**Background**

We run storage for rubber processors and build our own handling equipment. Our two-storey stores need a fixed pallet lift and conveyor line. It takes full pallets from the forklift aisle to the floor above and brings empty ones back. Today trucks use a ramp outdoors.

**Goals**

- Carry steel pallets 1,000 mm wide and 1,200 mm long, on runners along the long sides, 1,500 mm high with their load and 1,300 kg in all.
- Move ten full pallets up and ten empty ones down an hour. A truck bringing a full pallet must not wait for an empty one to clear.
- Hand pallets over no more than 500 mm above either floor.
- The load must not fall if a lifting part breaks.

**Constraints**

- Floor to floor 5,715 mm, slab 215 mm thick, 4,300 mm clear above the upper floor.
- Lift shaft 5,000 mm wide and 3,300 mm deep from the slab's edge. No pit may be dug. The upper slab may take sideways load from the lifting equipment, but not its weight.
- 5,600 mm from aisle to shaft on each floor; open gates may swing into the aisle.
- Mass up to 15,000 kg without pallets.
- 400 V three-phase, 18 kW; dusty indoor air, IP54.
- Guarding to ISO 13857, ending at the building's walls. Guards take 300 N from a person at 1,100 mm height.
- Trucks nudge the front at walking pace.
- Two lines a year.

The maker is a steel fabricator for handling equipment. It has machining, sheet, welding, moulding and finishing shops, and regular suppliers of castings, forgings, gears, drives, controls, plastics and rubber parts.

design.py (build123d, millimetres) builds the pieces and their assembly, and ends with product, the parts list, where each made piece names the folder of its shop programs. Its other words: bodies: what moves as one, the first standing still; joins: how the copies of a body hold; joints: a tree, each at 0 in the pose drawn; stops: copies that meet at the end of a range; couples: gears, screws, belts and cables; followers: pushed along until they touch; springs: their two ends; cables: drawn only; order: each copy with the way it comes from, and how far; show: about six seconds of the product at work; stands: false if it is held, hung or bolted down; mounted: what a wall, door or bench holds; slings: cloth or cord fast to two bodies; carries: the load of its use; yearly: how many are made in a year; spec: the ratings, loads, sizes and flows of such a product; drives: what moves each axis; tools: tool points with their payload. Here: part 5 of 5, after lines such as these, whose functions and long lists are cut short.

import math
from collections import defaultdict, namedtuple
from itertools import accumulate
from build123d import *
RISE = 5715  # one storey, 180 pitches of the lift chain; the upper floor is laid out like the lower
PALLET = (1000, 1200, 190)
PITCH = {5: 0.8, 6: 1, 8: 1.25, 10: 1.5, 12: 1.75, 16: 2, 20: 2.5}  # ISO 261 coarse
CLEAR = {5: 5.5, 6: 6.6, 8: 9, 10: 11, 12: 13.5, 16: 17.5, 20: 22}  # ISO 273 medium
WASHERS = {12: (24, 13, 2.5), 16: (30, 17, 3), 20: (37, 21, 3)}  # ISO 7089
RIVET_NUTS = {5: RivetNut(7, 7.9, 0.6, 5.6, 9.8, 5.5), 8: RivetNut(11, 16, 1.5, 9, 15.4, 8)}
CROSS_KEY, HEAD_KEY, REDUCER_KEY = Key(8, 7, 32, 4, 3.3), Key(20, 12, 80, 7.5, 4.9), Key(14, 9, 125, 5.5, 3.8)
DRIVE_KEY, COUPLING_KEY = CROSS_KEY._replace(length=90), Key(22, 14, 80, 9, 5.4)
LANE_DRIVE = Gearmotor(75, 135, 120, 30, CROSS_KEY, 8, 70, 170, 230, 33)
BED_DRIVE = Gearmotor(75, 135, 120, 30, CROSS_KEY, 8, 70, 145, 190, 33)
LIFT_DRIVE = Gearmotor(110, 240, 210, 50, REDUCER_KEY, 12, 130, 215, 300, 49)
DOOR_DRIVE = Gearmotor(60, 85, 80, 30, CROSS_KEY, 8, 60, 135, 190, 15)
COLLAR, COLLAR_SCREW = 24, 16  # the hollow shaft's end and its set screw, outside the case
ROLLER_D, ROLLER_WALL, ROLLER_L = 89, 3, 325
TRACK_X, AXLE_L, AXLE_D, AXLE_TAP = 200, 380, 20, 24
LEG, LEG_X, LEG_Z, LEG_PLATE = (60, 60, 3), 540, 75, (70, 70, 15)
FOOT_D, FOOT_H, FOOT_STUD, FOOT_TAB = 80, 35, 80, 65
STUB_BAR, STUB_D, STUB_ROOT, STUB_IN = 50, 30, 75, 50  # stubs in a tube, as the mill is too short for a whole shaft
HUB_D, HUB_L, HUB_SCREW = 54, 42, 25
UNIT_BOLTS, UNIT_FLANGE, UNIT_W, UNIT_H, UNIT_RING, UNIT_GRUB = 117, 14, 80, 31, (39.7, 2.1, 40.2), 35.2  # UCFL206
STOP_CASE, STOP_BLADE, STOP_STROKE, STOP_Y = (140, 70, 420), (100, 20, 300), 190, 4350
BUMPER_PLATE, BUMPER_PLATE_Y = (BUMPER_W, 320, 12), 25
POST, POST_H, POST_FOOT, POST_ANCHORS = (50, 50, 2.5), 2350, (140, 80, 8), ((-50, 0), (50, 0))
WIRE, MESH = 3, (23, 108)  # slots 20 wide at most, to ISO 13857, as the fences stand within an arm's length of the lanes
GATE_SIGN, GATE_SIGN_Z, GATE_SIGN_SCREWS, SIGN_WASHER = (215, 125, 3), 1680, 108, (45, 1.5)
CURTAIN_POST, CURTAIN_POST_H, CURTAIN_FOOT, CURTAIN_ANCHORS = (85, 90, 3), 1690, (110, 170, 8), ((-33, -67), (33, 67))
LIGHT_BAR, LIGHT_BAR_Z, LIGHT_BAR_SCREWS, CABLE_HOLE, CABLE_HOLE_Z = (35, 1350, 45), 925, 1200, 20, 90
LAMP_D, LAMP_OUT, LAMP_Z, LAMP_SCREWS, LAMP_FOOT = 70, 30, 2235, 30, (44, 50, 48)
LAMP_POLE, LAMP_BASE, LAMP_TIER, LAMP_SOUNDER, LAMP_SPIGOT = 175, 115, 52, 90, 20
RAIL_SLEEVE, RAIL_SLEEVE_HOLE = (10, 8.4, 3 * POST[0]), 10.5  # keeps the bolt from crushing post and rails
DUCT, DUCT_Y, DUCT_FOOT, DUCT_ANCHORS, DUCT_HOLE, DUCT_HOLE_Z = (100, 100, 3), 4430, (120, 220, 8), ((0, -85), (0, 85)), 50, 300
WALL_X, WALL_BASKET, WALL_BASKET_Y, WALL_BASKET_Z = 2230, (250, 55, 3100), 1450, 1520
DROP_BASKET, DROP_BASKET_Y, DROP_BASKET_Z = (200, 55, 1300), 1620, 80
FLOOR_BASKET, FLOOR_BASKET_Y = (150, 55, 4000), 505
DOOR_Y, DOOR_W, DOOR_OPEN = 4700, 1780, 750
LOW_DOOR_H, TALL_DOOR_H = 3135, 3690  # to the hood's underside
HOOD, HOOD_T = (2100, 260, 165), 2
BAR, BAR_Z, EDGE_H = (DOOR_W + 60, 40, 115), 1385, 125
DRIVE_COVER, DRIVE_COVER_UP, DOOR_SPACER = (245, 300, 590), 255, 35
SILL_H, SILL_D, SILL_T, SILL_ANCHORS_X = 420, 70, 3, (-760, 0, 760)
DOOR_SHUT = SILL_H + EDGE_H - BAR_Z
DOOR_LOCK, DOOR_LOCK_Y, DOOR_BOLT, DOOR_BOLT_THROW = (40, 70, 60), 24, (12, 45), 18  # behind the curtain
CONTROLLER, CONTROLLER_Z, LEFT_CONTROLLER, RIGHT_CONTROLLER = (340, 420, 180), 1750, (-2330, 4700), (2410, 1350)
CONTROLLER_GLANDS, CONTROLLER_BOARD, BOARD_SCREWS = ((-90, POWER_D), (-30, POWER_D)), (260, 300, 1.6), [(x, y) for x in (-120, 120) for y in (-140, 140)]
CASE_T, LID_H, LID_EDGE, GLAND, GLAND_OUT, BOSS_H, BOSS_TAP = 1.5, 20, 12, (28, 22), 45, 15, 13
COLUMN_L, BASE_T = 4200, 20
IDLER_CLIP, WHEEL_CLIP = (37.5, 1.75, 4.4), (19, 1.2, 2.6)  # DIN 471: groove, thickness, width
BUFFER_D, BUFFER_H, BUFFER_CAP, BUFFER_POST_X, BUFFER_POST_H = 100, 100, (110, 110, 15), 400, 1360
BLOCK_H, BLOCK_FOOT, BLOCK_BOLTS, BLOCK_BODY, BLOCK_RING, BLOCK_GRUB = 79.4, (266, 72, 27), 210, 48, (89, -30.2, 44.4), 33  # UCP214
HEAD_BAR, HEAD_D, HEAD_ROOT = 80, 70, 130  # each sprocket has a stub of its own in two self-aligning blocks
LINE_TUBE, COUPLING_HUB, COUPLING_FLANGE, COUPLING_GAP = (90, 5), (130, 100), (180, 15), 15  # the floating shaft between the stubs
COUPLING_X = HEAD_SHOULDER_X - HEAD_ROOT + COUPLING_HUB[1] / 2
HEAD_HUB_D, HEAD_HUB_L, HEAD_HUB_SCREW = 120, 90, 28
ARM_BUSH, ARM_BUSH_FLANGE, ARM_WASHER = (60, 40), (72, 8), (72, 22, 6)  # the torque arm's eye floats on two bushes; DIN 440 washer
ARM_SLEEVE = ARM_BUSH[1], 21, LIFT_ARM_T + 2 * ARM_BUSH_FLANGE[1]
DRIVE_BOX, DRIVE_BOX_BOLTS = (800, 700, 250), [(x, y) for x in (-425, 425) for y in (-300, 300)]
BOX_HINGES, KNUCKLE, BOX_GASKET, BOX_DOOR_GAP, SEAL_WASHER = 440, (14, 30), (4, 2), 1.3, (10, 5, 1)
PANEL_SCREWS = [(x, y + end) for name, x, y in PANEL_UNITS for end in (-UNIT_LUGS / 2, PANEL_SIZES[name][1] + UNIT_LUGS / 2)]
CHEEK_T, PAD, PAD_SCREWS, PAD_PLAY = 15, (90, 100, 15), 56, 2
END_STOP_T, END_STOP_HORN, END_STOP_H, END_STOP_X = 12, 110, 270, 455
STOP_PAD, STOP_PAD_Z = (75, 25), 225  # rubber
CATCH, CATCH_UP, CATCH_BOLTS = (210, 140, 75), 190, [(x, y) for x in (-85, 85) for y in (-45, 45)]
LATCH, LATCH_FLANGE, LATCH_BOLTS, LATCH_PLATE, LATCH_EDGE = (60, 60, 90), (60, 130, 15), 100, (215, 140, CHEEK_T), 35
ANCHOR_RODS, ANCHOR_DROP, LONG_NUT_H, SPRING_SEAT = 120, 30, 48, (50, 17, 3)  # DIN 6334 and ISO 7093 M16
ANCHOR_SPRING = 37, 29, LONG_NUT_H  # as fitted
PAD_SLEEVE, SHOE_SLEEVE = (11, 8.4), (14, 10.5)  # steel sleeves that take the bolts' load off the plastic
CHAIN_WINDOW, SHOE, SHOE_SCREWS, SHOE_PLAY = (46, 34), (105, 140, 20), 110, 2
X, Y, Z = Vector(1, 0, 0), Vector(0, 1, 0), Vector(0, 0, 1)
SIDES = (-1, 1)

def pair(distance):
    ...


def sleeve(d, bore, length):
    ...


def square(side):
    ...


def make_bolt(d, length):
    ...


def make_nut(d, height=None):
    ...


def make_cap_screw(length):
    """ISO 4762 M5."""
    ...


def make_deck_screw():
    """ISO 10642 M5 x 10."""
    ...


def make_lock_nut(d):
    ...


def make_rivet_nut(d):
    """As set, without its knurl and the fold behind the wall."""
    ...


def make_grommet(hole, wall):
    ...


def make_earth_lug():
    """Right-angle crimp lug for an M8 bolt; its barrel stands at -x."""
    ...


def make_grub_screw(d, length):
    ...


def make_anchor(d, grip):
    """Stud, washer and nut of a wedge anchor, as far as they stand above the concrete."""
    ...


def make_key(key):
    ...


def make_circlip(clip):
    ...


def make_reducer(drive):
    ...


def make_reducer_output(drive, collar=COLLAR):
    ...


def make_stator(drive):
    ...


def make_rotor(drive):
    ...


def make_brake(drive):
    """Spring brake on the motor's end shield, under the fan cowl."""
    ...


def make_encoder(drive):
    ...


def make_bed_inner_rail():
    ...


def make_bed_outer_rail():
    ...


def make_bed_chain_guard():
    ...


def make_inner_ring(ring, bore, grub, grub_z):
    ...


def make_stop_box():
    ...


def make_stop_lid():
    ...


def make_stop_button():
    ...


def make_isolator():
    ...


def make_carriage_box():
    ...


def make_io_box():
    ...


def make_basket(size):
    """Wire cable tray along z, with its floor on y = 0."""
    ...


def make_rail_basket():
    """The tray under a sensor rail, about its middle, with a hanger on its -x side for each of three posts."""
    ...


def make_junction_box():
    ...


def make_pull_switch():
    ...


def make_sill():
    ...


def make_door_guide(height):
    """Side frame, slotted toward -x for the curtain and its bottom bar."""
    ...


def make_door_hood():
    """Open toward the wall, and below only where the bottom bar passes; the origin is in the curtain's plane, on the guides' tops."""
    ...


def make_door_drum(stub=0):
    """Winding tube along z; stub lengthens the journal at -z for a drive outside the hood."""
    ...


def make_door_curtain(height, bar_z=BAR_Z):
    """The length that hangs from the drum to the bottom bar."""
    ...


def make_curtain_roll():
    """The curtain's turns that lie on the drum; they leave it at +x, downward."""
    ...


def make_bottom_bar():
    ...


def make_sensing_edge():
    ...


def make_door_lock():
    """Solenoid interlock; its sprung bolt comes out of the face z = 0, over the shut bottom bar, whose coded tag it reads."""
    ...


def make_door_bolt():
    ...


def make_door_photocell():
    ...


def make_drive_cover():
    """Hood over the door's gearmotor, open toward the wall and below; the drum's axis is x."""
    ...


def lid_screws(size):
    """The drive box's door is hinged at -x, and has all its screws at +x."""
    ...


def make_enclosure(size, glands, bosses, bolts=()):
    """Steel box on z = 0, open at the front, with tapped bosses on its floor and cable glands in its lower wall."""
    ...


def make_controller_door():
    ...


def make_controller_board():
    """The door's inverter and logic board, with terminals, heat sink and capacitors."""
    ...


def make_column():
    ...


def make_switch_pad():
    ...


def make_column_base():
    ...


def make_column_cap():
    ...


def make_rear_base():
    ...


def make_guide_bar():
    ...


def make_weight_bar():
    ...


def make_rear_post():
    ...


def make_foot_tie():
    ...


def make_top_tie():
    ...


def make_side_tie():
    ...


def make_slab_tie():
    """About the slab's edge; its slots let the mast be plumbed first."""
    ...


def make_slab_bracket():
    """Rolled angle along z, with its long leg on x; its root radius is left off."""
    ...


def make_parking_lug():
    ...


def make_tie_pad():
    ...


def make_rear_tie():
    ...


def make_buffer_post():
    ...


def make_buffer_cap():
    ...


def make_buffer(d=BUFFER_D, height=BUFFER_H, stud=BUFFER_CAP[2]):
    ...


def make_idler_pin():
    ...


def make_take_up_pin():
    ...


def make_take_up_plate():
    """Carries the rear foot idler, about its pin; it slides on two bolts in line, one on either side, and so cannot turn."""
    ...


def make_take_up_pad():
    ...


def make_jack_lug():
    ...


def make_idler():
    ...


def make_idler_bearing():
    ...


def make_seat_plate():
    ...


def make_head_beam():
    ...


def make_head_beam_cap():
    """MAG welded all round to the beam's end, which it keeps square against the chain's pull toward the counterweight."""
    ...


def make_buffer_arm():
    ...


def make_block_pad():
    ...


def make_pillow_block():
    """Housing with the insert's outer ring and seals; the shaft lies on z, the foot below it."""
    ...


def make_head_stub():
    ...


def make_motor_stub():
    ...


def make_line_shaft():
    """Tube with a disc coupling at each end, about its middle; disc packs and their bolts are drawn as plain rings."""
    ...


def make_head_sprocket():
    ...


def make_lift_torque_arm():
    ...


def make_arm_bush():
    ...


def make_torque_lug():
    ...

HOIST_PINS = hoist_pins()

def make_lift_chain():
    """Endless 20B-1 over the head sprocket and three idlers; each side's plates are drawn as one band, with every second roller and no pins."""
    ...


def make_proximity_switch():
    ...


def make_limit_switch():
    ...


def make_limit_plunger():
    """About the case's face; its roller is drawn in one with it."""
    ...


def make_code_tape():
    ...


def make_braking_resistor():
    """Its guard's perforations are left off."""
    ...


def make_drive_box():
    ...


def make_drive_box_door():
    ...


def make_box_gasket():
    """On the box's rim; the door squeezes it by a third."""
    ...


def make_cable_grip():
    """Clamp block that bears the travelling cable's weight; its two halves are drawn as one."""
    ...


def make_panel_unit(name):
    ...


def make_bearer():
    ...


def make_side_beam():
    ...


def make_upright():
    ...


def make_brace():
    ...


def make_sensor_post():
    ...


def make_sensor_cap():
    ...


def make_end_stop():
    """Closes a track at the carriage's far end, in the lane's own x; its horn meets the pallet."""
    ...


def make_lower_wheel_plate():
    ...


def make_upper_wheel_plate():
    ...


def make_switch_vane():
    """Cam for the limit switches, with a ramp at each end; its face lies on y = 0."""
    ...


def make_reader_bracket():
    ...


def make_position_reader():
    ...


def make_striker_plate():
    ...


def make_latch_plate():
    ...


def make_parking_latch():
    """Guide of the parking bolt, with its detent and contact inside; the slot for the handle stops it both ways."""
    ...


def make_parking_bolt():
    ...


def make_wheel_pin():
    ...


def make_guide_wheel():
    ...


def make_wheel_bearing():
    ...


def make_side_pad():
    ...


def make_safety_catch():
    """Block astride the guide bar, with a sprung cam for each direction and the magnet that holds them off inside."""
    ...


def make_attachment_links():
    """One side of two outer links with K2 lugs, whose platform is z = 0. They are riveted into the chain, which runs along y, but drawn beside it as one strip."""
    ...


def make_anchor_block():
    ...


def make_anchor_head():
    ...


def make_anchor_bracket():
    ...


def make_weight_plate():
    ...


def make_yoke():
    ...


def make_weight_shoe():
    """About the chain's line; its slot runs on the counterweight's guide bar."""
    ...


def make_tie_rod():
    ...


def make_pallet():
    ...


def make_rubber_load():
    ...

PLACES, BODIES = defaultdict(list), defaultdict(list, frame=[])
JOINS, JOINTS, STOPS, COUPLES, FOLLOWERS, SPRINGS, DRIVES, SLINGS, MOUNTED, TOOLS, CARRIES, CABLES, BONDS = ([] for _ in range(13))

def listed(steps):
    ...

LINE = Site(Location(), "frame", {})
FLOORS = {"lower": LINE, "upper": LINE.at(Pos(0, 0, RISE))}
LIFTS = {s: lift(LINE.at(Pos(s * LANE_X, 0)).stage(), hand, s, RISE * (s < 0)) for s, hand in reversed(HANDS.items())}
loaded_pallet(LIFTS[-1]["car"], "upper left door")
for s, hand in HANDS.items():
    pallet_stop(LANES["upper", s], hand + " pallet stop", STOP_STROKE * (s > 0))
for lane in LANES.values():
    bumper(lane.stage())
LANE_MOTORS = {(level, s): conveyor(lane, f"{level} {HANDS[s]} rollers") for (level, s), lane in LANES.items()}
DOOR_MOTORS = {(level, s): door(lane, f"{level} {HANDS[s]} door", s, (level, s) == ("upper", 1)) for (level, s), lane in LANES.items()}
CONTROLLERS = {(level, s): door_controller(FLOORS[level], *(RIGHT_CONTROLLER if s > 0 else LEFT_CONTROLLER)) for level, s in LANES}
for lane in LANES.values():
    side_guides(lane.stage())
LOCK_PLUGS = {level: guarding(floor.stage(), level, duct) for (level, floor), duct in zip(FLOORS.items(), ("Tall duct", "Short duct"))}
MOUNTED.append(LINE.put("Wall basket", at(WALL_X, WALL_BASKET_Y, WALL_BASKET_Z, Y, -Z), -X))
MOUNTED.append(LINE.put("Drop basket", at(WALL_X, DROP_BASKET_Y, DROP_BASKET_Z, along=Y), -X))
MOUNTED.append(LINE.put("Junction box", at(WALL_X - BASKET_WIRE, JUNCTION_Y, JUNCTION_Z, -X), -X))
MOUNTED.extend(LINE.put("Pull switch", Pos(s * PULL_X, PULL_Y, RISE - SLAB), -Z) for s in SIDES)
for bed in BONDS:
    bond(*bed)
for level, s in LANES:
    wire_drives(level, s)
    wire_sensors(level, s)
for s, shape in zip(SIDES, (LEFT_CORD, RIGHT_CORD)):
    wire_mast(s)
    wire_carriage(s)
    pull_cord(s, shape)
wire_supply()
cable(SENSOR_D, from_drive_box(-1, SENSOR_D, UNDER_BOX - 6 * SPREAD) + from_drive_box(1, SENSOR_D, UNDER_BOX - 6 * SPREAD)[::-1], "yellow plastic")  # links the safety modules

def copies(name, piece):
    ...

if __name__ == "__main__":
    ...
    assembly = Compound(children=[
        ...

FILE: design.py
        *copies("Stop box", make_stop_box()),  # Stop box
        *copies("Stop lid", make_stop_lid()),  # Stop lid
        *copies("Stop button", make_stop_button()),  # Stop button
        *copies("Isolator", make_isolator()),  # Isolator
        *copies("Remote IO box", make_io_box()),  # Remote IO box
        *copies("Pull switch", make_pull_switch()),  # Pull switch
        *copies("Rail basket", make_rail_basket()),  # Rail basket
        *copies("Floor basket", make_basket(FLOOR_BASKET)),  # Floor basket
        *copies("Wall basket", make_basket(WALL_BASKET)),  # Wall basket
        *copies("Drop basket", make_basket(DROP_BASKET)),  # Drop basket
        *copies("Junction box", make_junction_box()),  # Junction box
        *copies("Sill", make_sill()),  # Sill
        *copies("Low door guide", make_door_guide(LOW_DOOR_H)),  # Low door guide
        *copies("Low door curtain", make_door_curtain(LOW_DOOR_H)),  # Low door curtain
        *copies("Low door drum", make_door_drum(HOOD_T + DOOR_SPACER + DOOR_DRIVE.width)),  # Low door drum
        *copies("Tall door guide", make_door_guide(TALL_DOOR_H)),  # Tall door guide
        *copies("Tall door curtain", make_door_curtain(TALL_DOOR_H)),  # Tall door curtain
        *copies("Shut door curtain", make_door_curtain(TALL_DOOR_H, BAR_Z + DOOR_SHUT)),  # Shut door curtain
        *copies("Tall door drum", make_door_drum()),  # Tall door drum
        *copies("Curtain roll", make_curtain_roll()),  # Curtain roll
        *copies("Door hood", make_door_hood()),  # Door hood
        *copies("Bottom bar", make_bottom_bar()),  # Bottom bar
        *copies("Sensing edge", make_sensing_edge()),  # Sensing edge
        *copies("Door lock", make_door_lock()),  # Door lock
        *copies("Door bolt", make_door_bolt()),  # Door bolt
        *copies("Door photocell", make_door_photocell()),  # Door photocell
        *copies("Drive cover", make_drive_cover()),  # Drive cover
        *copies("Door reducer", make_reducer(DOOR_DRIVE)),  # Door reducer
        *copies("Door reducer output", make_reducer_output(DOOR_DRIVE, 0)),  # Door reducer output
        *copies("Door stator", make_stator(DOOR_DRIVE)),  # Door stator
        *copies("Door rotor", make_rotor(DOOR_DRIVE)),  # Door rotor
        *copies("Door brake", make_brake(DOOR_DRIVE)),  # Door brake
        *copies("Door encoder", make_encoder(DOOR_DRIVE)),  # Door encoder
        *copies("Controller box", make_enclosure(CONTROLLER, CONTROLLER_GLANDS, BOARD_SCREWS)),  # Controller box
        *copies("Controller door", make_controller_door()),  # Controller door
        *copies("Controller board", make_controller_board()),  # Controller board
        *copies("Column", make_column()),  # Column
        *copies("Column base", make_column_base()),  # Column base
        *copies("Column cap", make_column_cap()),  # Column cap
        *copies("Rear base", make_rear_base()),  # Rear base
        *copies("Rear post", make_rear_post()),  # Rear post
        *copies("Guide bar", make_guide_bar()),  # Guide bar
        *copies("Weight bar", make_weight_bar()),  # Weight bar
        *copies("Foot tie", make_foot_tie()),  # Foot tie
        *copies("Top tie", make_top_tie()),  # Top tie
        *copies("Side tie", make_side_tie()),  # Side tie
        *copies("Slab tie", make_slab_tie()),  # Slab tie
        *copies("Slab bracket", make_slab_bracket()),  # Slab bracket
        *copies("Tie pad", make_tie_pad()),  # Tie pad
        *copies("Parking lug", make_parking_lug()),  # Parking lug
        *copies("Switch pad", make_switch_pad()),  # Switch pad
        *copies("Rear tie", make_rear_tie()),  # Rear tie
        *copies("Buffer post", make_buffer_post()),  # Buffer post
        *copies("Buffer cap", make_buffer_cap()),  # Buffer cap
        *copies("Take up pad", make_take_up_pad()),  # Take up pad
        *copies("Take up plate", make_take_up_plate()),  # Take up plate
        *copies("Jack lug", make_jack_lug()),  # Jack lug
        *copies("Seat plate", make_seat_plate()),  # Seat plate
        *copies("Head beam", make_head_beam()),  # Head beam
        *copies("Head beam cap", make_head_beam_cap()),  # Head beam cap
        *copies("Buffer arm", make_buffer_arm()),  # Buffer arm
        *copies("Block pad", make_block_pad()),  # Block pad
        *copies("Torque lug", make_torque_lug()),  # Torque lug
        *copies("Lift torque arm", make_lift_torque_arm()),  # Lift torque arm
        *copies("Idler pin", make_idler_pin()),  # Idler pin
        *copies("Take up pin", make_take_up_pin()),  # Take up pin
        *copies("Head stub", make_head_stub()),  # Head stub
        *copies("Motor stub", make_motor_stub()),  # Motor stub
        *copies("Line shaft", make_line_shaft()),  # Line shaft
        *copies("Lift chain", make_lift_chain()),  # Lift chain
        *copies("Attachment links", make_attachment_links()),  # Attachment links
        *copies("Head sprocket", make_head_sprocket()),  # Head sprocket
        *copies("Idler", make_idler()),  # Idler
        *copies("Idler bearing", make_idler_bearing()),  # Idler bearing
        *copies("Pillow block", make_pillow_block()),  # Pillow block
        *copies("Pillow block ring", make_inner_ring(BLOCK_RING, HEAD_D, 12, BLOCK_GRUB)),  # Pillow block ring
        *copies("Lift reducer", make_reducer(LIFT_DRIVE)),  # Lift reducer
        *copies("Lift reducer output", make_reducer_output(LIFT_DRIVE)),  # Lift reducer output
        *copies("Lift stator", make_stator(LIFT_DRIVE)),  # Lift stator
        *copies("Lift rotor", make_rotor(LIFT_DRIVE)),  # Lift rotor
        *copies("Lift brake", make_brake(LIFT_DRIVE)),  # Lift brake
        *copies("Lift encoder", make_encoder(LIFT_DRIVE)),  # Lift encoder
        *copies("Arm bush", make_arm_bush()),  # Arm bush
        *copies("Buffer", make_buffer()),  # Buffer
        *copies("Proximity switch", make_proximity_switch()),  # Proximity switch
        *copies("Limit switch", make_limit_switch()),  # Limit switch
        *copies("Limit plunger", make_limit_plunger()),  # Limit plunger
        *copies("Code tape", make_code_tape()),  # Code tape
        *copies("Drive box", make_drive_box()),  # Drive box
        *copies("Drive box door", make_drive_box_door()),  # Drive box door
        *copies("Box gasket", make_box_gasket()),  # Box gasket
        *copies("Braking resistor", make_braking_resistor()),  # Braking resistor
        *copies("Cable grip", make_cable_grip()),  # Cable grip
        *copies("Terminal row", make_panel_unit("Terminal row")),  # Terminal row
        *copies("Lift inverter", make_panel_unit("Lift inverter")),  # Lift inverter
        *copies("Main breaker", make_panel_unit("Main breaker")),  # Main breaker
        *copies("Safety contactor", make_panel_unit("Safety contactor")),  # Safety contactor
        *copies("Safety module", make_panel_unit("Safety module")),  # Safety module
        *copies("Power supply", make_panel_unit("Power supply")),  # Power supply
        *copies("Bearer", make_bearer()),  # Bearer
        *copies("Side beam", make_side_beam()),  # Side beam
        *copies("Upright", make_upright()),  # Upright
        *copies("Brace", make_brace()),  # Brace
        *copies("Lower wheel plate", make_lower_wheel_plate()),  # Lower wheel plate
        *copies("Upper wheel plate", make_upper_wheel_plate()),  # Upper wheel plate
        *copies("Switch vane", make_switch_vane()),  # Switch vane
        *copies("Reader bracket", make_reader_bracket()),  # Reader bracket
        *copies("Striker plate", make_striker_plate()),  # Striker plate
        *copies("Latch plate", make_latch_plate()),  # Latch plate
        *copies("Anchor bracket", make_anchor_bracket()),  # Anchor bracket
        *copies("Sensor post", make_sensor_post()),  # Sensor post
        *copies("Sensor cap", make_sensor_cap()),  # Sensor cap
        *copies("Bed inner rail", make_bed_inner_rail()),  # Bed inner rail
        *copies("Bed outer rail", make_bed_outer_rail()),  # Bed outer rail
        *copies("Bed chain guard", make_bed_chain_guard()),  # Bed chain guard
        *copies("End stop", make_end_stop()),  # End stop
        *copies("Weight plate", make_weight_plate()),  # Weight plate
        *copies("Yoke", make_yoke()),  # Yoke
        *copies("Wheel pin", make_wheel_pin()),  # Wheel pin
        *copies("Anchor block", make_anchor_block()),  # Anchor block
        *copies("Anchor head", make_anchor_head()),  # Anchor head
        *copies("Anchor spring", sleeve(*ANCHOR_SPRING)),  # Anchor spring
        *copies("Side pad", make_side_pad()),  # Side pad
        *copies("Weight shoe", make_weight_shoe()),  # Weight shoe
        *copies("Guide wheel", make_guide_wheel()),  # Guide wheel
        *copies("Wheel bearing", make_wheel_bearing()),  # Wheel bearing
        *copies("Safety catch", make_safety_catch()),  # Safety catch
        *copies("Position reader", make_position_reader()),  # Position reader
        *copies("Parking latch", make_parking_latch()),  # Parking latch
        *copies("Parking bolt", make_parking_bolt()),  # Parking bolt
        *copies("Stop pad", make_buffer(*STOP_PAD, END_STOP_T)),  # Stop pad
        *copies("Carriage box", make_carriage_box()),  # Carriage box
        *copies("Bed reducer", make_reducer(BED_DRIVE)),  # Bed reducer
        *copies("Bed reducer output", make_reducer_output(BED_DRIVE)),  # Bed reducer output
        *copies("Bed stator", make_stator(BED_DRIVE)),  # Bed stator
        *copies("Bed rotor", make_rotor(BED_DRIVE)),  # Bed rotor
        *copies("Bed brake", make_brake(BED_DRIVE)),  # Bed brake
        *copies("Pallet", make_pallet()),  # Pallet
        *copies("Rubber load", make_rubber_load()),  # Rubber load
        *copies("Bolt M8x20", make_bolt(8, 20)),  # Bolt M8x20
        *copies("Bolt M8x25", make_bolt(8, 25)),  # Bolt M8x25
        *copies("Bolt M8x35", make_bolt(8, 35)),  # Bolt M8x35
        *copies("Bolt M8x160", make_bolt(8, 160)),  # Bolt M8x160
        *copies("Bolt M10x40", make_bolt(10, 40)),  # Bolt M10x40
        *copies("Bolt M12x20", make_bolt(12, 20)),  # Bolt M12x20
        *copies("Bolt M12x25", make_bolt(12, 25)),  # Bolt M12x25
        *copies("Bolt M12x30", make_bolt(12, 30)),  # Bolt M12x30
        *copies("Bolt M12x35", make_bolt(12, 35)),  # Bolt M12x35
        *copies("Bolt M12x45", make_bolt(12, 45)),  # Bolt M12x45
        *copies("Bolt M12x110", make_bolt(12, 110)),  # Bolt M12x110
        *copies("Bolt M16x35", make_bolt(16, 35)),  # Bolt M16x35
        *copies("Bolt M16x55", make_bolt(16, 55)),  # Bolt M16x55
        *copies("Bolt M16x180", make_bolt(16, 180)),  # Bolt M16x180
        *copies("Bolt M20x60", make_bolt(20, 60)),  # Bolt M20x60
        *copies("Bolt M20x80", make_bolt(20, 80)),  # Bolt M20x80
        *copies("Nut M5", make_nut(5)),  # Nut M5
        *copies("Nut M8", make_nut(8)),  # Nut M8
        *copies("Nut M12", make_nut(12)),  # Nut M12
        *copies("Nut M16", make_nut(16)),  # Nut M16
        *copies("Nut M20", make_nut(20)),  # Nut M20
        *copies("Long nut M16", make_nut(16, LONG_NUT_H)),  # Long nut M16
        *copies("Lock nut M16", make_lock_nut(16)),  # Lock nut M16
        *copies("Lock nut M20", make_lock_nut(20)),  # Lock nut M20
        *copies("Washer M12", sleeve(*WASHERS[12])),  # Washer M12
        *copies("Washer M16", sleeve(*WASHERS[16])),  # Washer M16
        *copies("Washer M20", sleeve(*WASHERS[20])),  # Washer M20
        *copies("Spring seat", sleeve(*SPRING_SEAT)),  # Spring seat
        *copies("Arm washer", sleeve(*ARM_WASHER)),  # Arm washer
        *copies("Sealing washer", sleeve(*SEAL_WASHER)),  # Sealing washer
        *copies("Rivet nut M5", make_rivet_nut(5)),  # Rivet nut M5
        *copies("Rivet nut M8", make_rivet_nut(8)),  # Rivet nut M8
        *copies("Post grommet", make_grommet(CABLE_HOLE, CURTAIN_POST[2])),  # Post grommet
        *copies("Duct grommet", make_grommet(DUCT_HOLE, DUCT[2])),  # Duct grommet
        *copies("Earth lug", make_earth_lug()),  # Earth lug

        *copies("Sign sleeve", sleeve(10, CLEAR[5], 2 * WIRE)),  # Sign sleeve
        *copies("Deck screw", make_deck_screw()),  # Deck screw
        *copies("Device screw", make_cap_screw(12)),  # Device screw
        *copies("Long device screw", make_cap_screw(20)),  # Long device screw
        *copies("Deck stud", make_grub_screw(5, 8)),  # Deck stud
        *copies("Ring screw", make_grub_screw(6, 6)),  # Ring screw
        *copies("Hub screw", make_grub_screw(6, 12)),  # Hub screw
        *copies("Block screw", make_grub_screw(12, 12)),  # Block screw
        *copies("Head hub screw", make_grub_screw(12, 25)),  # Head hub screw
        *copies("Tie rod", make_tie_rod()),  # Tie rod
        *copies("Anchor M10", make_anchor(10, POST_FOOT[2])),  # Anchor M10
        *copies("Anchor M12", make_anchor(12, SILL_T)),  # Anchor M12
        *copies("Anchor M16", make_anchor(16, BUMPER_PLATE[2])),  # Anchor M16
        *copies("Anchor M20", make_anchor(20, BASE_T)),  # Anchor M20
        *copies("Cross key", make_key(CROSS_KEY)),  # Cross key
        *copies("Drive key", make_key(DRIVE_KEY)),  # Drive key
        *copies("Head key", make_key(HEAD_KEY)),  # Head key
        *copies("Coupling key", make_key(COUPLING_KEY)),  # Coupling key
        *copies("Reducer key", make_key(REDUCER_KEY)),  # Reducer key
        *copies("Idler circlip", make_circlip(IDLER_CLIP)),  # Idler circlip
        *copies("Wheel circlip", make_circlip(WHEEL_CLIP)),  # Wheel circlip
        *copies("Pad sleeve", sleeve(*PAD_SLEEVE, PAD[2])),  # Pad sleeve
        *copies("Shoe sleeve", sleeve(*SHOE_SLEEVE, SHOE[2])),  # Shoe sleeve
        *copies("Arm sleeve", sleeve(*ARM_SLEEVE)),  # Arm sleeve
        *copies("Rail sleeve", sleeve(*RAIL_SLEEVE)),  # Rail sleeve
        *copies("Stand sleeve", sleeve(*RAIL_SLEEVE[:2], POST[1])),  # Stand sleeve
        *copies("Sign washer", sleeve(SIGN_WASHER[0], CLEAR[5], SIGN_WASHER[1])),  # Sign washer
    ])

YELLOW, FENCE, GREEN, GREY, PALE, MOTOR = (colour + " paint" for colour in ("#f0b000", "#ecd350", "#14502e", "#3a4048", "#c5ced8", "#54657a"))
ROLLER = "chain-driven conveyor roller 89 x 3 x 325, axle 20 tapped M12, two 6204-2RS bearings, double sprocket 08B-1 14 teeth, 500 kg"
DRIVE_ROLLER = "chain-driven conveyor roller 89 x 3 x 325, axle 30 tapped M12, two 6206-2RS bearings, double sprocket 08B-1 14 teeth, 500 kg"
UCFL = "two-bolt flange bearing unit UCFL206 with lip seals, bore 30"
UCP = "pillow block UCP214, shaft 70, 79.4 high, bolts 210 apart"
LIFT_CHAIN = f"roller chain 20B-1, simplex, {len(HOIST_PINS)} pitches, 95 kN, one of a matched pair"
IDLER = "idler sprocket 20B-1, 19 teeth, on two 6208-2RS bearings"
WHEEL = "guide wheel 150 x 50 with polyurethane tread on a cast-iron centre, on two 6204-2RS bearings, 600 kg"
LANE_GEARMOTOR = "variable-speed gear motor 400 V 1.1 kW 1420 rpm with 10 N m brake and thermal protector, helical-bevel reducer 33:1, hollow shaft 30, lip seals"
BED_GEARMOTOR = "variable-speed gear motor 400 V 0.55 kW 1420 rpm with 5 N m brake and thermal protector, helical-bevel reducer 33:1, hollow shaft 30, lip seals"
LIFT_GEARMOTOR = "gear motor 400 V 4 kW 1450 rpm with 50 N m brake, thermal protector and encoder, helical-bevel reducer 49:1, hollow shaft 50, lip seals"
DOOR = "high-speed roll-up door 1780 wide, with 400 V 0.75 kW brake motor, worm reducer 15:1, absolute encoder, threshold photocell and two-channel solenoid interlock"
DOOR_CONTROLLER = "door controller 400 V 3 A with inverter board, isolator and push buttons, IP54"
DRIVE_PANEL = "hoist drive panel 400 V 20 A, IP54: 25 A circuit breaker, 5.5 kW inverter with safe torque off, two contactors in series, safety module, 24 V 10 A power supply"
LINE_SHAFT = "line shaft with two flexible disc couplings, 2500 N m, bores 80 with keyways in line, 1040 between shaft ends"
LIMIT_SWITCH = "limit switch 24 V 3 A with sprung roller plunger, 2 NC, positive opening after 2.5"
PARKING_BOLT = "maintenance locking bolt 30, throw 45, 30 kN, with detents and a two-channel 24 V contact"
BLADE_STOP = "electric pallet stop, linear actuator 24 V 60 W with built-in driver and two-channel end switches, stroke 190"
GATE_HINGE = "gate hinge on a band clamp for a 50 x 50 post"
GUARD_LOCK = "gate guard lock 24 V 8 W, with emergency stop, request and reset buttons, and a handle module that draws its bolt by rack and pinion"
STACK_LIGHT = "stack light 70, 24 V 6 W, three lamps and sounder"
STOP_STATION = "emergency stop box 68 x 68, 40 mm head, 2 NC, two-hole fixing"


def made(name, finish, material="mild steel S235", **words):
    return {"folder": name.lower().replace(" ", "_"), "material": material, "finish": finish, **words}


def bought(name, material, finish, grams, threads=None, **words):
    return {"bought": name, "material": material, "finish": finish, "grams": grams, **words, **({"threads": threads} if threads else {})}


def thread(d, start, length, way=Z, male=False):
    return {"male": male, "d": d, "pitch": PITCH[d], "from": start, "to": list(Vector(start) + way * length)}


def rivet_thread(d):
    return [thread(d, (0, 0, -RIVET_NUTS[d].depth), RIVET_NUTS[d].thread)]


def collar_thread(drive):
    return [thread(6, (-0.75 * drive.bore, 0, drive.width + COLLAR_SCREW), drive.bore / 4, X)]


def lamp_threads(height):
    return [thread(20, (0, 0, 0), LAMP_SPIGOT + 2), thread(20, (0, 0, height), LAMP_SPIGOT, male=True)]


def enclosure_threads(size, bosses):
    return [thread(5, (x, y, z), -BOSS_TAP) for places, z in ((bosses, BOSS_H), (lid_screws(size), size[2] + LID_H - CASE_T)) for x, y in places]


def face_threads(drive):
    return [thread(drive.screw, (x, y, z), s * 2 * drive.screw) for x, y in square(drive.square) for z, s in ((0, 1), (drive.width, -1))]


CARRY = DOOR_Y - PALLET[1] / 2  # from the carriage to the side guides
FEED = math.degrees(CARRY / (ROLLER_D / 2))
OPEN_DOORS = "lower left door", "lower right door", "upper left door"

product = {
    "name": "Two-floor pallet line with two lifts and four roller conveyors",
    "yearly": 2,  # built to order
    "pieces": {
        # Conveyors
        "Cross member": made("Cross member", GREEN),
        "Leg": made("Leg", GREEN),
        "Deck inner rail": made("Deck inner rail", GREEN),
        "Deck outer rail": made("Deck outer rail", GREEN),
        "Open inner rail": made("Open inner rail", GREEN),
        "Open outer rail": made("Open outer rail", GREEN),
        "Hanger": made("Hanger", GREEN),
        "Hanger tie": made("Hanger tie", GREEN),
        "Fishplate": made("Fishplate", "zinc steel"),
        "Torque post": made("Torque post", GREEN),
        "Torque arm": made("Torque arm", GREEN),
        "Leg plate": made("Leg plate", GREEN, threads=[thread(16, (0, 0, 0), LEG_PLATE[2])]),
        "Slotted deck": made("Slotted deck", YELLOW),
        "Front centre cover": made("Front centre cover", YELLOW),
        "Rear centre cover": made("Rear centre cover", YELLOW),
        "Lane chain guard": made("Lane chain guard", YELLOW),
        "Entry strip": made("Entry strip", "stainless steel", "stainless steel 304"),
        "Left entry strip": made("Left entry strip", "stainless steel", "stainless steel 304"),
        "Cross tube": made("Cross tube", "steel", "structural steel S355"),
        "Idle stub": made("Idle stub", "steel", "structural steel S355"),
        "Drive stub": made("Drive stub", "steel", "structural steel S355"),
        "Roller": bought(ROLLER, "steel", "blackened steel", 3600),
        "Roller axle": bought(ROLLER, "steel", "steel", 1000, [thread(12, (0, 0, 0), AXLE_TAP), thread(12, (0, 0, AXLE_L), -AXLE_TAP)]),
        "Drive roller": bought(DRIVE_ROLLER, "steel", "blackened steel", 3700),
        "Drive roller axle": bought(DRIVE_ROLLER, "steel", "steel", 2200, [thread(12, (0, 0, 0), AXLE_TAP), thread(12, (0, 0, AXLE_L), -AXLE_TAP)]),
        "Chain loop": bought("roller chain 08B-1, simplex, 34 pitches", "steel", "steel", 300),
        "Primary chain": bought("roller chain 08B-1, simplex, 52 pitches", "steel", "steel", 460),
        "Drive sprocket": bought("sprocket 08B-1, 14 teeth, bore 30, keyway 8", "steel C45", "steel", 450, [thread(6, (-HUB_D / 2, 0, HUB_SCREW), (HUB_D - STUB_D) / 2, X)]),
        "Flange bearing": bought(UCFL, "cast iron", "green paint", 790),
        "Flange bearing ring": bought(UCFL, "bearing steel 100Cr6", "steel", 140, [thread(6, (0, -UNIT_RING[0] / 2, UNIT_GRUB), (UNIT_RING[0] - STUB_D) / 2, Y)]),
        "Lane reducer": bought(LANE_GEARMOTOR, "cast iron", MOTOR, 9000, face_threads(LANE_DRIVE)),
        "Lane reducer output": bought(LANE_GEARMOTOR, "steel", "steel", 3000, collar_thread(LANE_DRIVE)),
        "Lane stator": bought(LANE_GEARMOTOR, "aluminium", MOTOR, 11500),
        "Lane rotor": bought(LANE_GEARMOTOR, "steel", "steel", 3800),
        "Lane brake": bought(LANE_GEARMOTOR, "steel", MOTOR, 4200),
        "Levelling foot": bought("levelling foot M16 x 80, swivel steel base 80 with anchor tab, 2000 kg", "steel", "zinc steel", 480, [thread(16, (0, 0, FOOT_H), FOOT_STUD, male=True)]),
        "Pallet stop": bought(BLADE_STOP, "aluminium", "grey paint", 6000),
        "Stop blade": bought(BLADE_STOP, "steel", "zinc steel", 4600),
        # Bumpers and side guides
        "Bumper plate": made("Bumper plate", YELLOW),
        "Bumper post": made("Bumper post", YELLOW),
        "Bumper beam": made("Bumper beam", YELLOW),
        "Bumper cap": made("Bumper cap", YELLOW),
        "Side guide": made("Side guide", YELLOW),
        "Guide nose": made("Guide nose", YELLOW),
        "Left guide nose": made("Left guide nose", YELLOW),
        "Guide post": made("Guide post", YELLOW),
        "Guide arm": made("Guide arm", YELLOW),
        "Guide foot": made("Guide foot", YELLOW),
        "Gusset": made("Gusset", YELLOW),
        "Foot gusset": made("Foot gusset", YELLOW),
        # Guarding
        "Fence post": made("Fence post", FENCE),
        "Middle post": made("Middle post", FENCE),
        "Lamp post": made("Lamp post", FENCE),
        "Lock post": made("Lock post", FENCE),
        "Side lock post": made("Side lock post", FENCE),
        "Isolator post": made("Isolator post", FENCE),
        "Rail post": made("Rail post", FENCE),
        "Stop post": made("Stop post", FENCE),
        "Post foot": made("Post foot", FENCE),
        "Run foot": made("Run foot", FENCE),
        "Post fin": made("Foot gusset", FENCE),
        "Sign post": made("Sign post", YELLOW),
        "Sign spacer": made("Sign spacer", YELLOW),
        "Sensor rail": made("Sensor rail", YELLOW),
        "Curtain post": made("Curtain post", YELLOW),
        "Curtain cap": made("Curtain cap", YELLOW),
        "Curtain foot": made("Curtain foot", YELLOW),
        "Tall duct": made("Tall duct", YELLOW),
        "Duct spigot": made("Duct spigot", YELLOW),
        "Short duct": made("Short duct", YELLOW),
        "Duct foot": made("Duct foot", YELLOW),
        "Lock plate": made("Lock plate", "zinc steel"),
        "Load sign": made("Load sign", "#d8354f plastic", "acrylic"),
        "Gate sign": made("Gate sign", "#d8354f plastic", "acrylic"),
        "Panel 280": bought("framed welded mesh panel 210 x 2180, mesh 23 x 108", "steel", "black paint", 4300),
        "Panel 590": bought("framed welded mesh panel 520 x 2180, mesh 23 x 108", "steel", "black paint", 6900),
        "Panel 1000": bought("framed welded mesh panel 930 x 2180, mesh 23 x 108", "steel", "black paint", 10500),
        "Panel 1200": bought("framed welded mesh panel 1130 x 2180, mesh 23 x 108", "steel", "black paint", 12200),
        "Panel 1800": bought("framed welded mesh panel 1730 x 2180, mesh 23 x 108", "steel", "black paint", 17200),
        "Gate": bought("framed welded mesh gate 750 x 2180, mesh 23 x 108", "steel", "black paint", 8800),
        "Post plug": bought("ribbed end plug for tube 50 x 50 x 1-2.5", "polyethylene", "black plastic", 14),
        "Panel clamp": bought("fence band clamp for a 50 x 50 post and a 20 panel frame", "steel", "zinc steel", 130),
        "Hinge pin": bought(GATE_HINGE, "steel", "zinc steel", 120),
        "Left hinge pin": bought(GATE_HINGE, "steel", "zinc steel", 120),
        "Hinge eye": bought(GATE_HINGE, "steel", "zinc steel", 160),
        "Gate stop": bought("padded gate stop on a band clamp for a 50 x 50 post", "steel", "zinc steel", 115),
        "Guard lock": bought(GUARD_LOCK, "PA6-GF30", "black plastic", 1000),
        "Left guard lock": bought(GUARD_LOCK, "PA6-GF30", "black plastic", 1000),
        "Lock handle": bought(GUARD_LOCK, "PA6-GF30", "red plastic", 700),
        "Lock lever": bought(GUARD_LOCK, "aluminium", "aluminium", 130),
        "Lock bolt": bought(GUARD_LOCK, "steel", "steel", 330),
        "Lock stop button": bought(GUARD_LOCK, "PA6", "red plastic", 14),
        "Light curtain sender": bought("safety light curtain sender, type 4, 1350 high, 24 V 4 W", "aluminium", "black paint", 1900, [thread(5, (x, y, 0), BOSS_TAP) for x, y in pair(LIGHT_BAR_SCREWS)]),
        "Light curtain receiver": bought("safety light curtain receiver, type 4, 1350 high, 24 V 5 W", "aluminium", "black paint", 1900, [thread(5, (x, y, 0), BOSS_TAP) for x, y in pair(LIGHT_BAR_SCREWS)]),
        "Lamp pole": bought(STACK_LIGHT, "aluminium", "aluminium", 180, [thread(20, (0, LAMP_POLE, LAMP_OUT), LAMP_SPIGOT, Y, True)]),
        "Lamp base": bought(STACK_LIGHT, "PA6", "black plastic", 130, lamp_threads(LAMP_BASE)),
        "Green lamp": bought(STACK_LIGHT, "PC", "green plastic", 70, lamp_threads(LAMP_TIER)),
        "Red lamp": bought(STACK_LIGHT, "PC", "red plastic", 70, lamp_threads(LAMP_TIER)),
        "Amber lamp": bought(STACK_LIGHT, "PC", "#ffd27a plastic", 70, lamp_threads(LAMP_TIER)),
        "Sounder": bought(STACK_LIGHT, "PC", "black plastic", 90, lamp_threads(LAMP_SOUNDER)[:1]),
        "Photocell stand": bought("mounting rod 12 x 180 with M8 stud", "stainless steel", "stainless steel", 200, [thread(8, (0, 0, 0), -POST[1] - 12, male=True)]),
        "Photocell": bought("photocell sensor 24 V 1 W, background suppression, in a hood with rod clamp", "stainless steel", "white paint", 190),
        "Stop box": bought(STOP_STATION, "ABS", "grey plastic", 71),
        "Stop lid": bought(STOP_STATION, "ABS", "yellow plastic", 54),
        "Stop button": bought(STOP_STATION, "PA6", "red plastic", 14),
        "Isolator": bought("enclosed main switch 400 V 40 A, four poles, padlockable rotary handle, three cable glands, IP65", "PC V0", "grey plastic", 750),
        "Remote IO box": bought("safe remote I/O module 24 V 6 W, IP67, a hybrid bus and supply port of 8 A and fourteen keyed M12 sockets of 4 A", "PA6", "dark grey plastic", 550),
        "Pull switch": bought("ceiling pull-cord switch 24 V 3 A", "aluminium", "grey paint", 450),
        "Rail basket": bought("wire cable tray 80 x 50 x 3600, with hangers", "steel", "zinc steel", 2700),
        "Floor basket": bought("wire cable tray 150 x 55 x 4000", "steel", "zinc steel", 4300),
        "Wall basket": bought("wire cable tray 250 x 55 x 3100", "steel", "zinc steel", 4400),
        "Drop basket": bought("wire cable tray 200 x 55 x 1300", "steel", "zinc steel", 1600),
        "Junction box": bought("junction box 100 x 160 x 60 with terminals and two glands, 400 V, IP65", "PC V0", "dark grey plastic", 320),
        # Doors
        "Sill": made("Sill", YELLOW),
        "Low door guide": bought(DOOR, "aluminium", PALE, 13000),
        "Low door curtain": bought(DOOR, "fabric", "#3560b0 plastic", 3000),
        "Low door drum": bought(DOOR, "steel", "#3560b0 plastic", 17000),
        "Tall door guide": bought(DOOR, "aluminium", PALE, 15000),
        "Tall door curtain": bought(DOOR, "fabric", "#3560b0 plastic", 3900),
        "Shut door curtain": bought(DOOR, "fabric", "#3560b0 plastic", 5300),
        "Tall door drum": bought(DOOR, "steel", "#3560b0 plastic", 17000),
        "Curtain roll": bought(DOOR, "fabric", "#3560b0 plastic", 1800),
        "Door hood": bought(DOOR, "steel", "#e6eaee paint", 22000),
        "Bottom bar": bought(DOOR, "aluminium", "#e6eaee paint", 4400),
        "Sensing edge": bought(DOOR, "rubber EPDM", "black rubber", 2200),
        "Door lock": bought(DOOR, "PA6-GF30", "black plastic", 320),
        "Door bolt": bought(DOOR, "stainless steel", "stainless steel", 40),
        "Door photocell": bought(DOOR, "PBT", "black plastic", 25),
        "Drive cover": bought(DOOR, "steel", "#9a9ca1 paint", 8500),
        "Door reducer": bought(DOOR, "cast iron", "grey paint", 3200, face_threads(DOOR_DRIVE)),
        "Door reducer output": bought(DOOR, "steel", "steel", 1200),
        "Door stator": bought(DOOR, "aluminium", "grey paint", 7000),
        "Door rotor": bought(DOOR, "steel", "steel", 2500),
        "Door brake": bought(DOOR, "steel", "grey paint", 2600),
        "Door encoder": bought(DOOR, "aluminium", "black paint", 300),
        "Controller box": bought(DOOR_CONTROLLER, "steel", PALE, 5000, enclosure_threads(CONTROLLER, BOARD_SCREWS)),
        "Controller door": bought(DOOR_CONTROLLER, "steel", PALE, 2300),
        "Controller board": bought(DOOR_CONTROLLER, "FR4", "green plastic", 1100),
        # Masts
        "Column": made("Column", GREY),
        "Column base": made("Column base", GREY),
        "Column cap": made("Column cap", GREY),
        "Rear base": made("Rear base", GREY),
        "Rear post": made("Rear post", GREY),
        "Guide bar": made("Guide bar", GREY),
        "Weight bar": made("Weight bar", GREY),
        "Foot tie": made("Foot tie", GREY),
        "Top tie": made("Top tie", GREY),
        "Side tie": made("Side tie", GREY),
        "Slab tie": made("Slab tie", GREY),
        "Slab bracket": made("Slab bracket", GREY),
        "Tie pad": made("Tie pad", GREY),
        "Parking lug": made("Parking lug", GREY),
        "Switch pad": made("Switch pad", GREY),
        "Rear tie": made("Rear tie", GREY),
        "Buffer post": made("Buffer post", GREY),
        "Buffer cap": made("Buffer cap", GREY),
        "Take up pad": made("Take up pad", GREY),
        "Take up plate": made("Take up plate", GREY),
        "Jack lug": made("Jack lug", GREY),
        "Seat plate": made("Seat plate", GREY),
        "Head beam": made("Head beam", GREY),
        "Head beam cap": made("Head beam cap", GREY),
        "Buffer arm": made("Buffer arm", GREY),
        "Block pad": made("Block pad", GREY),
        "Torque lug": made("Torque lug", GREY),
        "Lift torque arm": made("Lift torque arm", GREY),
        "Idler pin": made("Idler pin", "steel", "structural steel S355"),
        "Take up pin": made("Take up pin", "steel", "structural steel S355"),
        "Head stub": made("Head stub", "steel", "structural steel S355"),
        "Motor stub": made("Motor stub", "steel", "structural steel S355"),
        "Line shaft": bought(LINE_SHAFT, "steel", "blackened steel", 34000, [thread(12, (-COUPLING_HUB[0] / 2, 0, s * COUPLING_X), (COUPLING_HUB[0] - HEAD_BAR) / 2, X) for s in SIDES]),
        "Lift chain": bought(LIFT_CHAIN, "steel", "steel", 70000),
        "Attachment links": bought("outer plates of two K2 attachment links 20B-1, ISO 606", "steel", "steel", 170),
        "Head sprocket": bought("sprocket 20B-1, 19 hardened teeth, bore 70, keyway 20", "steel C45", "steel", 7600, [thread(12, (-HEAD_HUB_D / 2, 0, HEAD_HUB_SCREW), (HEAD_HUB_D - HEAD_D) / 2, X)]),
        "Idler": bought(IDLER, "steel C45", "steel", 4700),
        "Idler bearing": bought(IDLER, "bearing steel 100Cr6", "steel", 310),
        "Pillow block": bought(UCP, "cast iron", "green paint", 5800),
        "Pillow block ring": bought(UCP, "bearing steel 100Cr6", "steel", 1200, [thread(12, (0, -BLOCK_RING[0] / 2, BLOCK_GRUB), (BLOCK_RING[0] - HEAD_D) / 2, Y)]),
        "Lift reducer": bought(LIFT_GEARMOTOR, "cast iron", MOTOR, 44000, face_threads(LIFT_DRIVE)),
        "Lift reducer output": bought(LIFT_GEARMOTOR, "steel", "steel", 14000, collar_thread(LIFT_DRIVE)),
        "Lift stator": bought(LIFT_GEARMOTOR, "aluminium", MOTOR, 27000),
        "Lift rotor": bought(LIFT_GEARMOTOR, "steel", "steel", 9500),
        "Lift brake": bought(LIFT_GEARMOTOR, "steel", MOTOR, 10000),
        "Lift encoder": bought(LIFT_GEARMOTOR, "aluminium", "black paint", 600),
        "Arm bush": bought("flanged polyurethane bush 40 x 60 x 6, flange 72 x 8, 90 Shore A", "polyurethane", "black plastic", 38),
        "Buffer": bought("lift buffer 100 x 100, cellular polyurethane, stud M12", "polyurethane", "#c9a45c plastic", 650, [thread(12, (0, 0, 0), -BUFFER_CAP[2], male=True)]),
        "Proximity switch": bought("inductive safety sensor 40 x 40, 24 V 1 W, range 20", "PBT", "orange plastic", 220),
        "Limit switch": bought(LIMIT_SWITCH, "zinc", "grey paint", 210),
        "Limit plunger": bought(LIMIT_SWITCH, "steel", "steel", 45),
        "Code tape": bought("self-adhesive position code tape, 20 wide", "PET", "white plastic", 50),
        "Drive box": bought(DRIVE_PANEL, "steel", PALE, 16000, enclosure_threads(DRIVE_BOX, PANEL_SCREWS)),
        "Drive box door": bought(DRIVE_PANEL, "steel", PALE, 7500),
        "Box gasket": bought(DRIVE_PANEL, "foam", "black rubber", 10),
        "Braking resistor": bought("braking resistor 56 ohm 1500 W continuous with thermal cut-out, in a touch guard", "steel", "zinc steel", 5000),
        "Cable grip": bought("strain relief clamp for a 16 cable", "PA6", "black plastic", 45),
        "Terminal row": bought(DRIVE_PANEL, "PA6", "grey plastic", 1400),
        "Lift inverter": bought(DRIVE_PANEL, "PC-ABS V0", "dark grey plastic", 4800),
        "Main breaker": bought(DRIVE_PANEL, "PA6 V0", "grey plastic", 500),
        "Safety contactor": bought(DRIVE_PANEL, "PA6 V0", "grey plastic", 900),
        "Safety module": bought(DRIVE_PANEL, "PC V0", "yellow plastic", 450),
        "Power supply": bought(DRIVE_PANEL, "aluminium", "aluminium", 900),
        # Carriages and counterweights
        "Bearer": made("Bearer", YELLOW),
        "Side beam": made("Side beam", YELLOW),
        "Upright": made("Upright", YELLOW),
        "Brace": made("Brace", YELLOW),
        "Lower wheel plate": made("Lower wheel plate", YELLOW),
        "Upper wheel plate": made("Upper wheel plate", YELLOW),
        "Switch vane": made("Switch vane", YELLOW),
        "Reader bracket": made("Reader bracket", YELLOW),
        "Striker plate": made("Striker plate", YELLOW),
        "Latch plate": made("Latch plate", YELLOW),
        "Anchor bracket": made("Anchor bracket", YELLOW),
        "Sensor post": made("Sensor post", YELLOW),
        "Sensor cap": made("Sensor cap", YELLOW),
        "Bed inner rail": made("Bed inner rail", YELLOW),
        "Bed outer rail": made("Bed outer rail", YELLOW),
        "Bed chain guard": made("Bed chain guard", YELLOW),
        "End stop": made("End stop", YELLOW),
        "Weight plate": made("Weight plate", GREY),
        "Yoke": made("Yoke", GREY),
        "Wheel pin": made("Wheel pin", "blackened steel", "steel C45"),
        "Anchor block": made("Anchor block", GREY, "structural steel S355"),
        "Anchor head": made("Anchor head", GREY, "structural steel S355"),
        "Anchor spring": bought("compression spring, wire 4, outer 37, 7 active coils, ground ends, free length 90, 10.4 N/mm", "spring steel", "zinc steel", 90),
        "Side pad": made("Side pad", "white plastic", "acetal (POM)"),
        "Weight shoe": made("Weight shoe", "white plastic", "acetal (POM)"),
        "Guide wheel": bought(WHEEL, "polyurethane rubber", "red plastic", 2100),
        "Wheel bearing": bought(WHEEL, "bearing steel 100Cr6", "steel", 150),
        "Safety catch": bought("lift safety gear for a 20 guide, gripping up and down, sprung cams held off by a 24 V 12 W magnet, 2000 kg", "steel", "red paint", 11000, [thread(12, (x, y, 0), AXLE_TAP) for x, y in CATCH_BOLTS]),
        "Position reader": bought("safe absolute position and speed sensor for code tape, SIL 3, 24 V 3 W", "aluminium", "black paint", 200),
        "Parking latch": bought(PARKING_BOLT, "steel", "red paint", 2400, [thread(12, (x, y, 0), LATCH_FLANGE[2]) for x, y in pair(LATCH_BOLTS)]),
        "Parking bolt": bought(PARKING_BOLT, "steel", "zinc steel", 560),
        "Stop pad": bought("rubber stop buffer 75 x 25, stud M12", "rubber", "black rubber", 220, [thread(12, (0, 0, 0), -END_STOP_T, male=True)]),
        "Carriage box": bought("field distributor 400 V 10 A with fuses, safe speed monitor, ten safe 24 V ports and a strain-relieved hybrid plug, IP65", "aluminium", "grey paint", 1100),
        "Bed reducer": bought(BED_GEARMOTOR, "cast iron", MOTOR, 9000, face_threads(BED_DRIVE)),
        "Bed reducer output": bought(BED_GEARMOTOR, "steel", "steel", 3000, collar_thread(BED_DRIVE)),
        "Bed stator": bought(BED_GEARMOTOR, "aluminium", MOTOR, 8000),
        "Bed rotor": bought(BED_GEARMOTOR, "steel", "steel", 2600),
        "Bed brake": bought(BED_GEARMOTOR, "steel", MOTOR, 3000),
        # Load
        "Pallet": bought("steel pallet 1200 x 1000", "steel", "grey paint", 60000, prop=True),
        "Rubber load": bought("stack of rubber sheet, 1140 kg", "rubber", "black rubber", 1_140_000, prop=True),
        # Fasteners
        "Bolt M8x20": {"bought": "ISO4017 M8x20"},
        "Bolt M8x25": {"bought": "ISO4017 M8x25"},
        "Bolt M8x35": {"bought": "ISO4017 M8x35"},
        "Bolt M8x160": {"bought": "ISO4017 M8x160"},
        "Bolt M10x40": {"bought": "ISO4017 M10x40"},
        "Bolt M12x20": {"bought": "ISO4017 M12x20"},
        "Bolt M12x25": {"bought": "ISO4017 M12x25"},
        "Bolt M12x30": {"bought": "ISO4017 M12x30"},
        "Bolt M12x35": {"bought": "ISO4017 M12x35"},
        "Bolt M12x45": {"bought": "ISO4017 M12x45"},
        "Bolt M12x110": {"bought": "ISO4017 M12x110"},
        "Bolt M16x35": {"bought": "ISO4017 M16x35"},
        "Bolt M16x55": {"bought": "ISO4017 M16x55"},
        "Bolt M16x180": {"bought": "ISO4017 M16x180"},
        "Bolt M20x60": {"bought": "ISO4017 M20x60"},
        "Bolt M20x80": {"bought": "ISO4017 M20x80"},
        "Nut M5": {"bought": "ISO4032 M5"},
        "Nut M8": {"bought": "ISO4032 M8"},
        "Nut M12": {"bought": "ISO4032 M12"},
        "Nut M16": {"bought": "ISO4032 M16"},
        "Nut M20": {"bought": "ISO4032 M20"},
        "Long nut M16": bought("coupling nut DIN 6334 M16 x 48, grade 10", "steel", "zinc steel", 120, [thread(16, (0, 0, 0), LONG_NUT_H)]),
        "Lock nut M16": {"bought": "ISO7040 M16"},
        "Lock nut M20": {"bought": "ISO7040 M20"},
        "Washer M12": {"bought": "ISO7089 M12"},
        "Washer M16": {"bought": "ISO7089 M16"},
        "Washer M20": {"bought": "ISO7089 M20"},
        "Spring seat": bought("large washer ISO 7093, 50 x 17 x 3", "steel", "zinc steel", 41),
        "Arm washer": bought("washer DIN 440 R, 72 x 22 x 6", "steel", "zinc steel", 174),
        "Sealing washer": bought("sealing washer 10 x 5 x 1", "PA6", "white plastic", 0.07),
        "Rivet nut M5": bought("steel rivet nut M5 with reduced head, as set in a 2.5 to 5 wall", "steel", "zinc steel", 1.64, rivet_thread(5)),
        "Rivet nut M8": bought("steel rivet nut M8 with flat head, as set in a 5 wall", "steel", "zinc steel", 7.31, rivet_thread(8)),
        "Post grommet": bought("rubber grommet for a 20 mm hole, 20 x 15, 3 mm panel", "rubber", "black rubber", 2.2, flexible=True),
        "Duct grommet": bought("rubber grommet for a 50 mm hole, 50 x 45, 3 mm panel", "rubber", "black rubber", 5.5, flexible=True),
        "Earth lug": bought("right-angle earth cable lug 16 mm2, M8", "copper", "zinc steel", 25),
        "Sign sleeve": bought("spacer sleeve 10 x 5.5 x 6", "steel", "zinc steel", 2.5),
        "Deck screw": {"bought": "ISO10642 M5x10"},
        "Device screw": {"bought": "ISO4762 M5x12"},
        "Long device screw": {"bought": "ISO4762 M5x20"},
        "Deck stud": {"bought": "ISO4026 M5x8"},
        "Ring screw": {"bought": "ISO4026 M6x6"},
        "Hub screw": {"bought": "ISO4026 M6x12"},
        "Block screw": {"bought": "ISO4026 M12x12"},
        "Head hub screw": {"bought": "ISO4026 M12x25"},
        "Tie rod": {"bought": "ROD M20x760"},
        "Anchor M10": bought("concrete wedge anchor M10 with nut and washer", "steel", "zinc steel", 30),
        "Anchor M12": bought("concrete wedge anchor M12 with nut and washer", "steel", "zinc steel", 42),
        "Anchor M16": bought("concrete wedge anchor M16 with nut and washer", "steel", "zinc steel", 110),
        "Anchor M20": bought("concrete wedge anchor M20 with nut and washer", "steel", "zinc steel", 215),
        "Cross key": bought("parallel key DIN6885 A 8 x 7 x 32, steel C45", "steel C45", "steel", 13),
        "Drive key": bought("parallel key DIN6885 A 8 x 7 x 90, steel C45", "steel C45", "steel", 38),
        "Head key": bought("parallel key DIN6885 A 20 x 12 x 80, steel C45", "steel C45", "steel", 143),
        "Coupling key": bought("parallel key DIN6885 A 22 x 14 x 80, steel C45", "steel C45", "steel", 182),
        "Reducer key": bought("parallel key DIN6885 A 14 x 9 x 125, steel C45", "steel C45", "steel", 120),
        "Idler circlip": bought("circlip DIN 471 for a 40 shaft", "spring steel", "blackened steel", 6),
        "Wheel circlip": bought("circlip DIN 471 for a 20 shaft", "spring steel", "blackened steel", 1.3),
        "Pad sleeve": bought("spacer sleeve 11 x 8.4 x 15", "steel", "zinc steel", 5),
        "Shoe sleeve": bought("spacer sleeve 14 x 10.5 x 20", "steel", "zinc steel", 11),
        "Arm sleeve": bought("spacer sleeve 40 x 21 x 28", "steel", "zinc steel", 200),
        "Rail sleeve": bought("spacer sleeve 10 x 8.4 x 150", "steel", "zinc steel", 27),
        "Stand sleeve": bought("spacer sleeve 10 x 8.4 x 50", "steel", "zinc steel", 9),
        "Sign washer": bought("mesh fixing washer 45 x 5.5 x 1.5", "steel", "zinc steel", 18),
    },
    "bodies": BODIES,
    # Set screws and the bolts of rollers, bearings, drives and carriages go in with thread-locking adhesive; nuts that shake are self-locking or doubled.
    "joins": JOINS,
    "joints": JOINTS,
    "stops": STOPS,
    "couples": COUPLES,
    "followers": FOLLOWERS,
    "springs": SPRINGS,
    "drives": DRIVES,
    "slings": SLINGS,
    "tools": TOOLS,
    # Supply: 400 V three-phase with earth, 32 A, 5 x 6, down the tall duct from the line's cabinet, which is left out, to the padlockable isolator outside
    # the left fence, and on to both drive boxes. Each box serves the lift and both floors of its own side through a 25 A breaker; its power supply gives 24 V 10 A.
    #   lift motor 8.2 A, 12 A peak, and its brake: lift inverter with braking resistor, 4 x 2.5 + 2 x 1; encoder: inverter, screened pairs
    #   lane motors 2.6 A and carriage motor 1.5 A, with brakes: inverters with safe torque off on the motors, fed by the contactors over 10 A fuses, hybrid 4 x 1.5 + safety bus
    #   door motors 2 A, with brakes and encoders: door controllers, fed by the contactors over 10 A fuses, hybrid 4 x 1.5 + pairs, two of them for the safe stop
    #   limit switches and pit stop: safety module, 4 x 0.34 each
    #   position reader, slack-chain sensors, parking bolts, catch magnets 0.5 A: the carriage box, which also passes on the travelling cable's 400 V
    # Every 400 V cable has an earth core; each mast, lane and carriage has a 16 mm2 earth wire on a bolt of its own.
    # Safety: every input has two channels, and the yellow bus cable between the drive boxes makes one circuit of the two safety modules.
    #   any stop button (middle fences, gate locks, pits), an unlocked gate or a thrown parking bolt: both boxes drop their two monitored contactors in series,
    #     which takes the torque off every drive and lets the brakes close; the reset buttons are on the gate locks, outside the fence
    #   a light curtain: stops only its own lane's rollers and door while that door is locked, so the lift runs on during loading; with the door open, everything
    #   a lift has torque only while both its doors are shut and bolted and its pallet stop is up; a bolt draws back only with the carriage at its floor,
    #   position reader: gives the floors; over 400 mm/s either way, over 60 mm/s in the last 200, or 20 of drift from a floor, it drops catch magnets and contactors
    #   a slack-chain sensor drops catch magnets and contactors; a limit switch drops the contactors
    "cables": CABLES,
    "order": listed(LINE.steps),
    "show": [{"move": {"left pallet stop": STOP_STROKE, **{name: DOOR_SHUT for name in OPEN_DOORS}}, "seconds": 1},
             {"move": {name + " bolt": DOOR_BOLT_THROW for name in OPEN_DOORS}, "seconds": 0.2},
             {"move": {"left lift": -RISE, "right lift": RISE}, "seconds": 2.5},
             {"move": {"lower left door bolt": 0, "upper right door bolt": -DOOR_BOLT_THROW}, "seconds": 0.2},
             {"move": {"lower left door": DOOR_OPEN, "upper right door": DOOR_OPEN - DOOR_SHUT, "right pallet stop": -STOP_STROKE}, "seconds": 1},
             {"move": {"pallet": CARRY, "left carriage rollers": -FEED, "lower left rollers": -FEED, "right carriage rollers": -FEED, "upper right rollers": -FEED,
                       "lower right rollers": FEED, "upper left rollers": FEED}, "seconds": 2.5}],
    "carries": CARRIES,
    "stands": False,
    "mounted": MOUNTED,  # on two floors, the walls and the slab; the plugs and screws of doors, controllers, trays and pull switches are left off
    "spec": {"grams": 12_000_000, "volts": 400, "watts": 18000, "ip": 54},
}
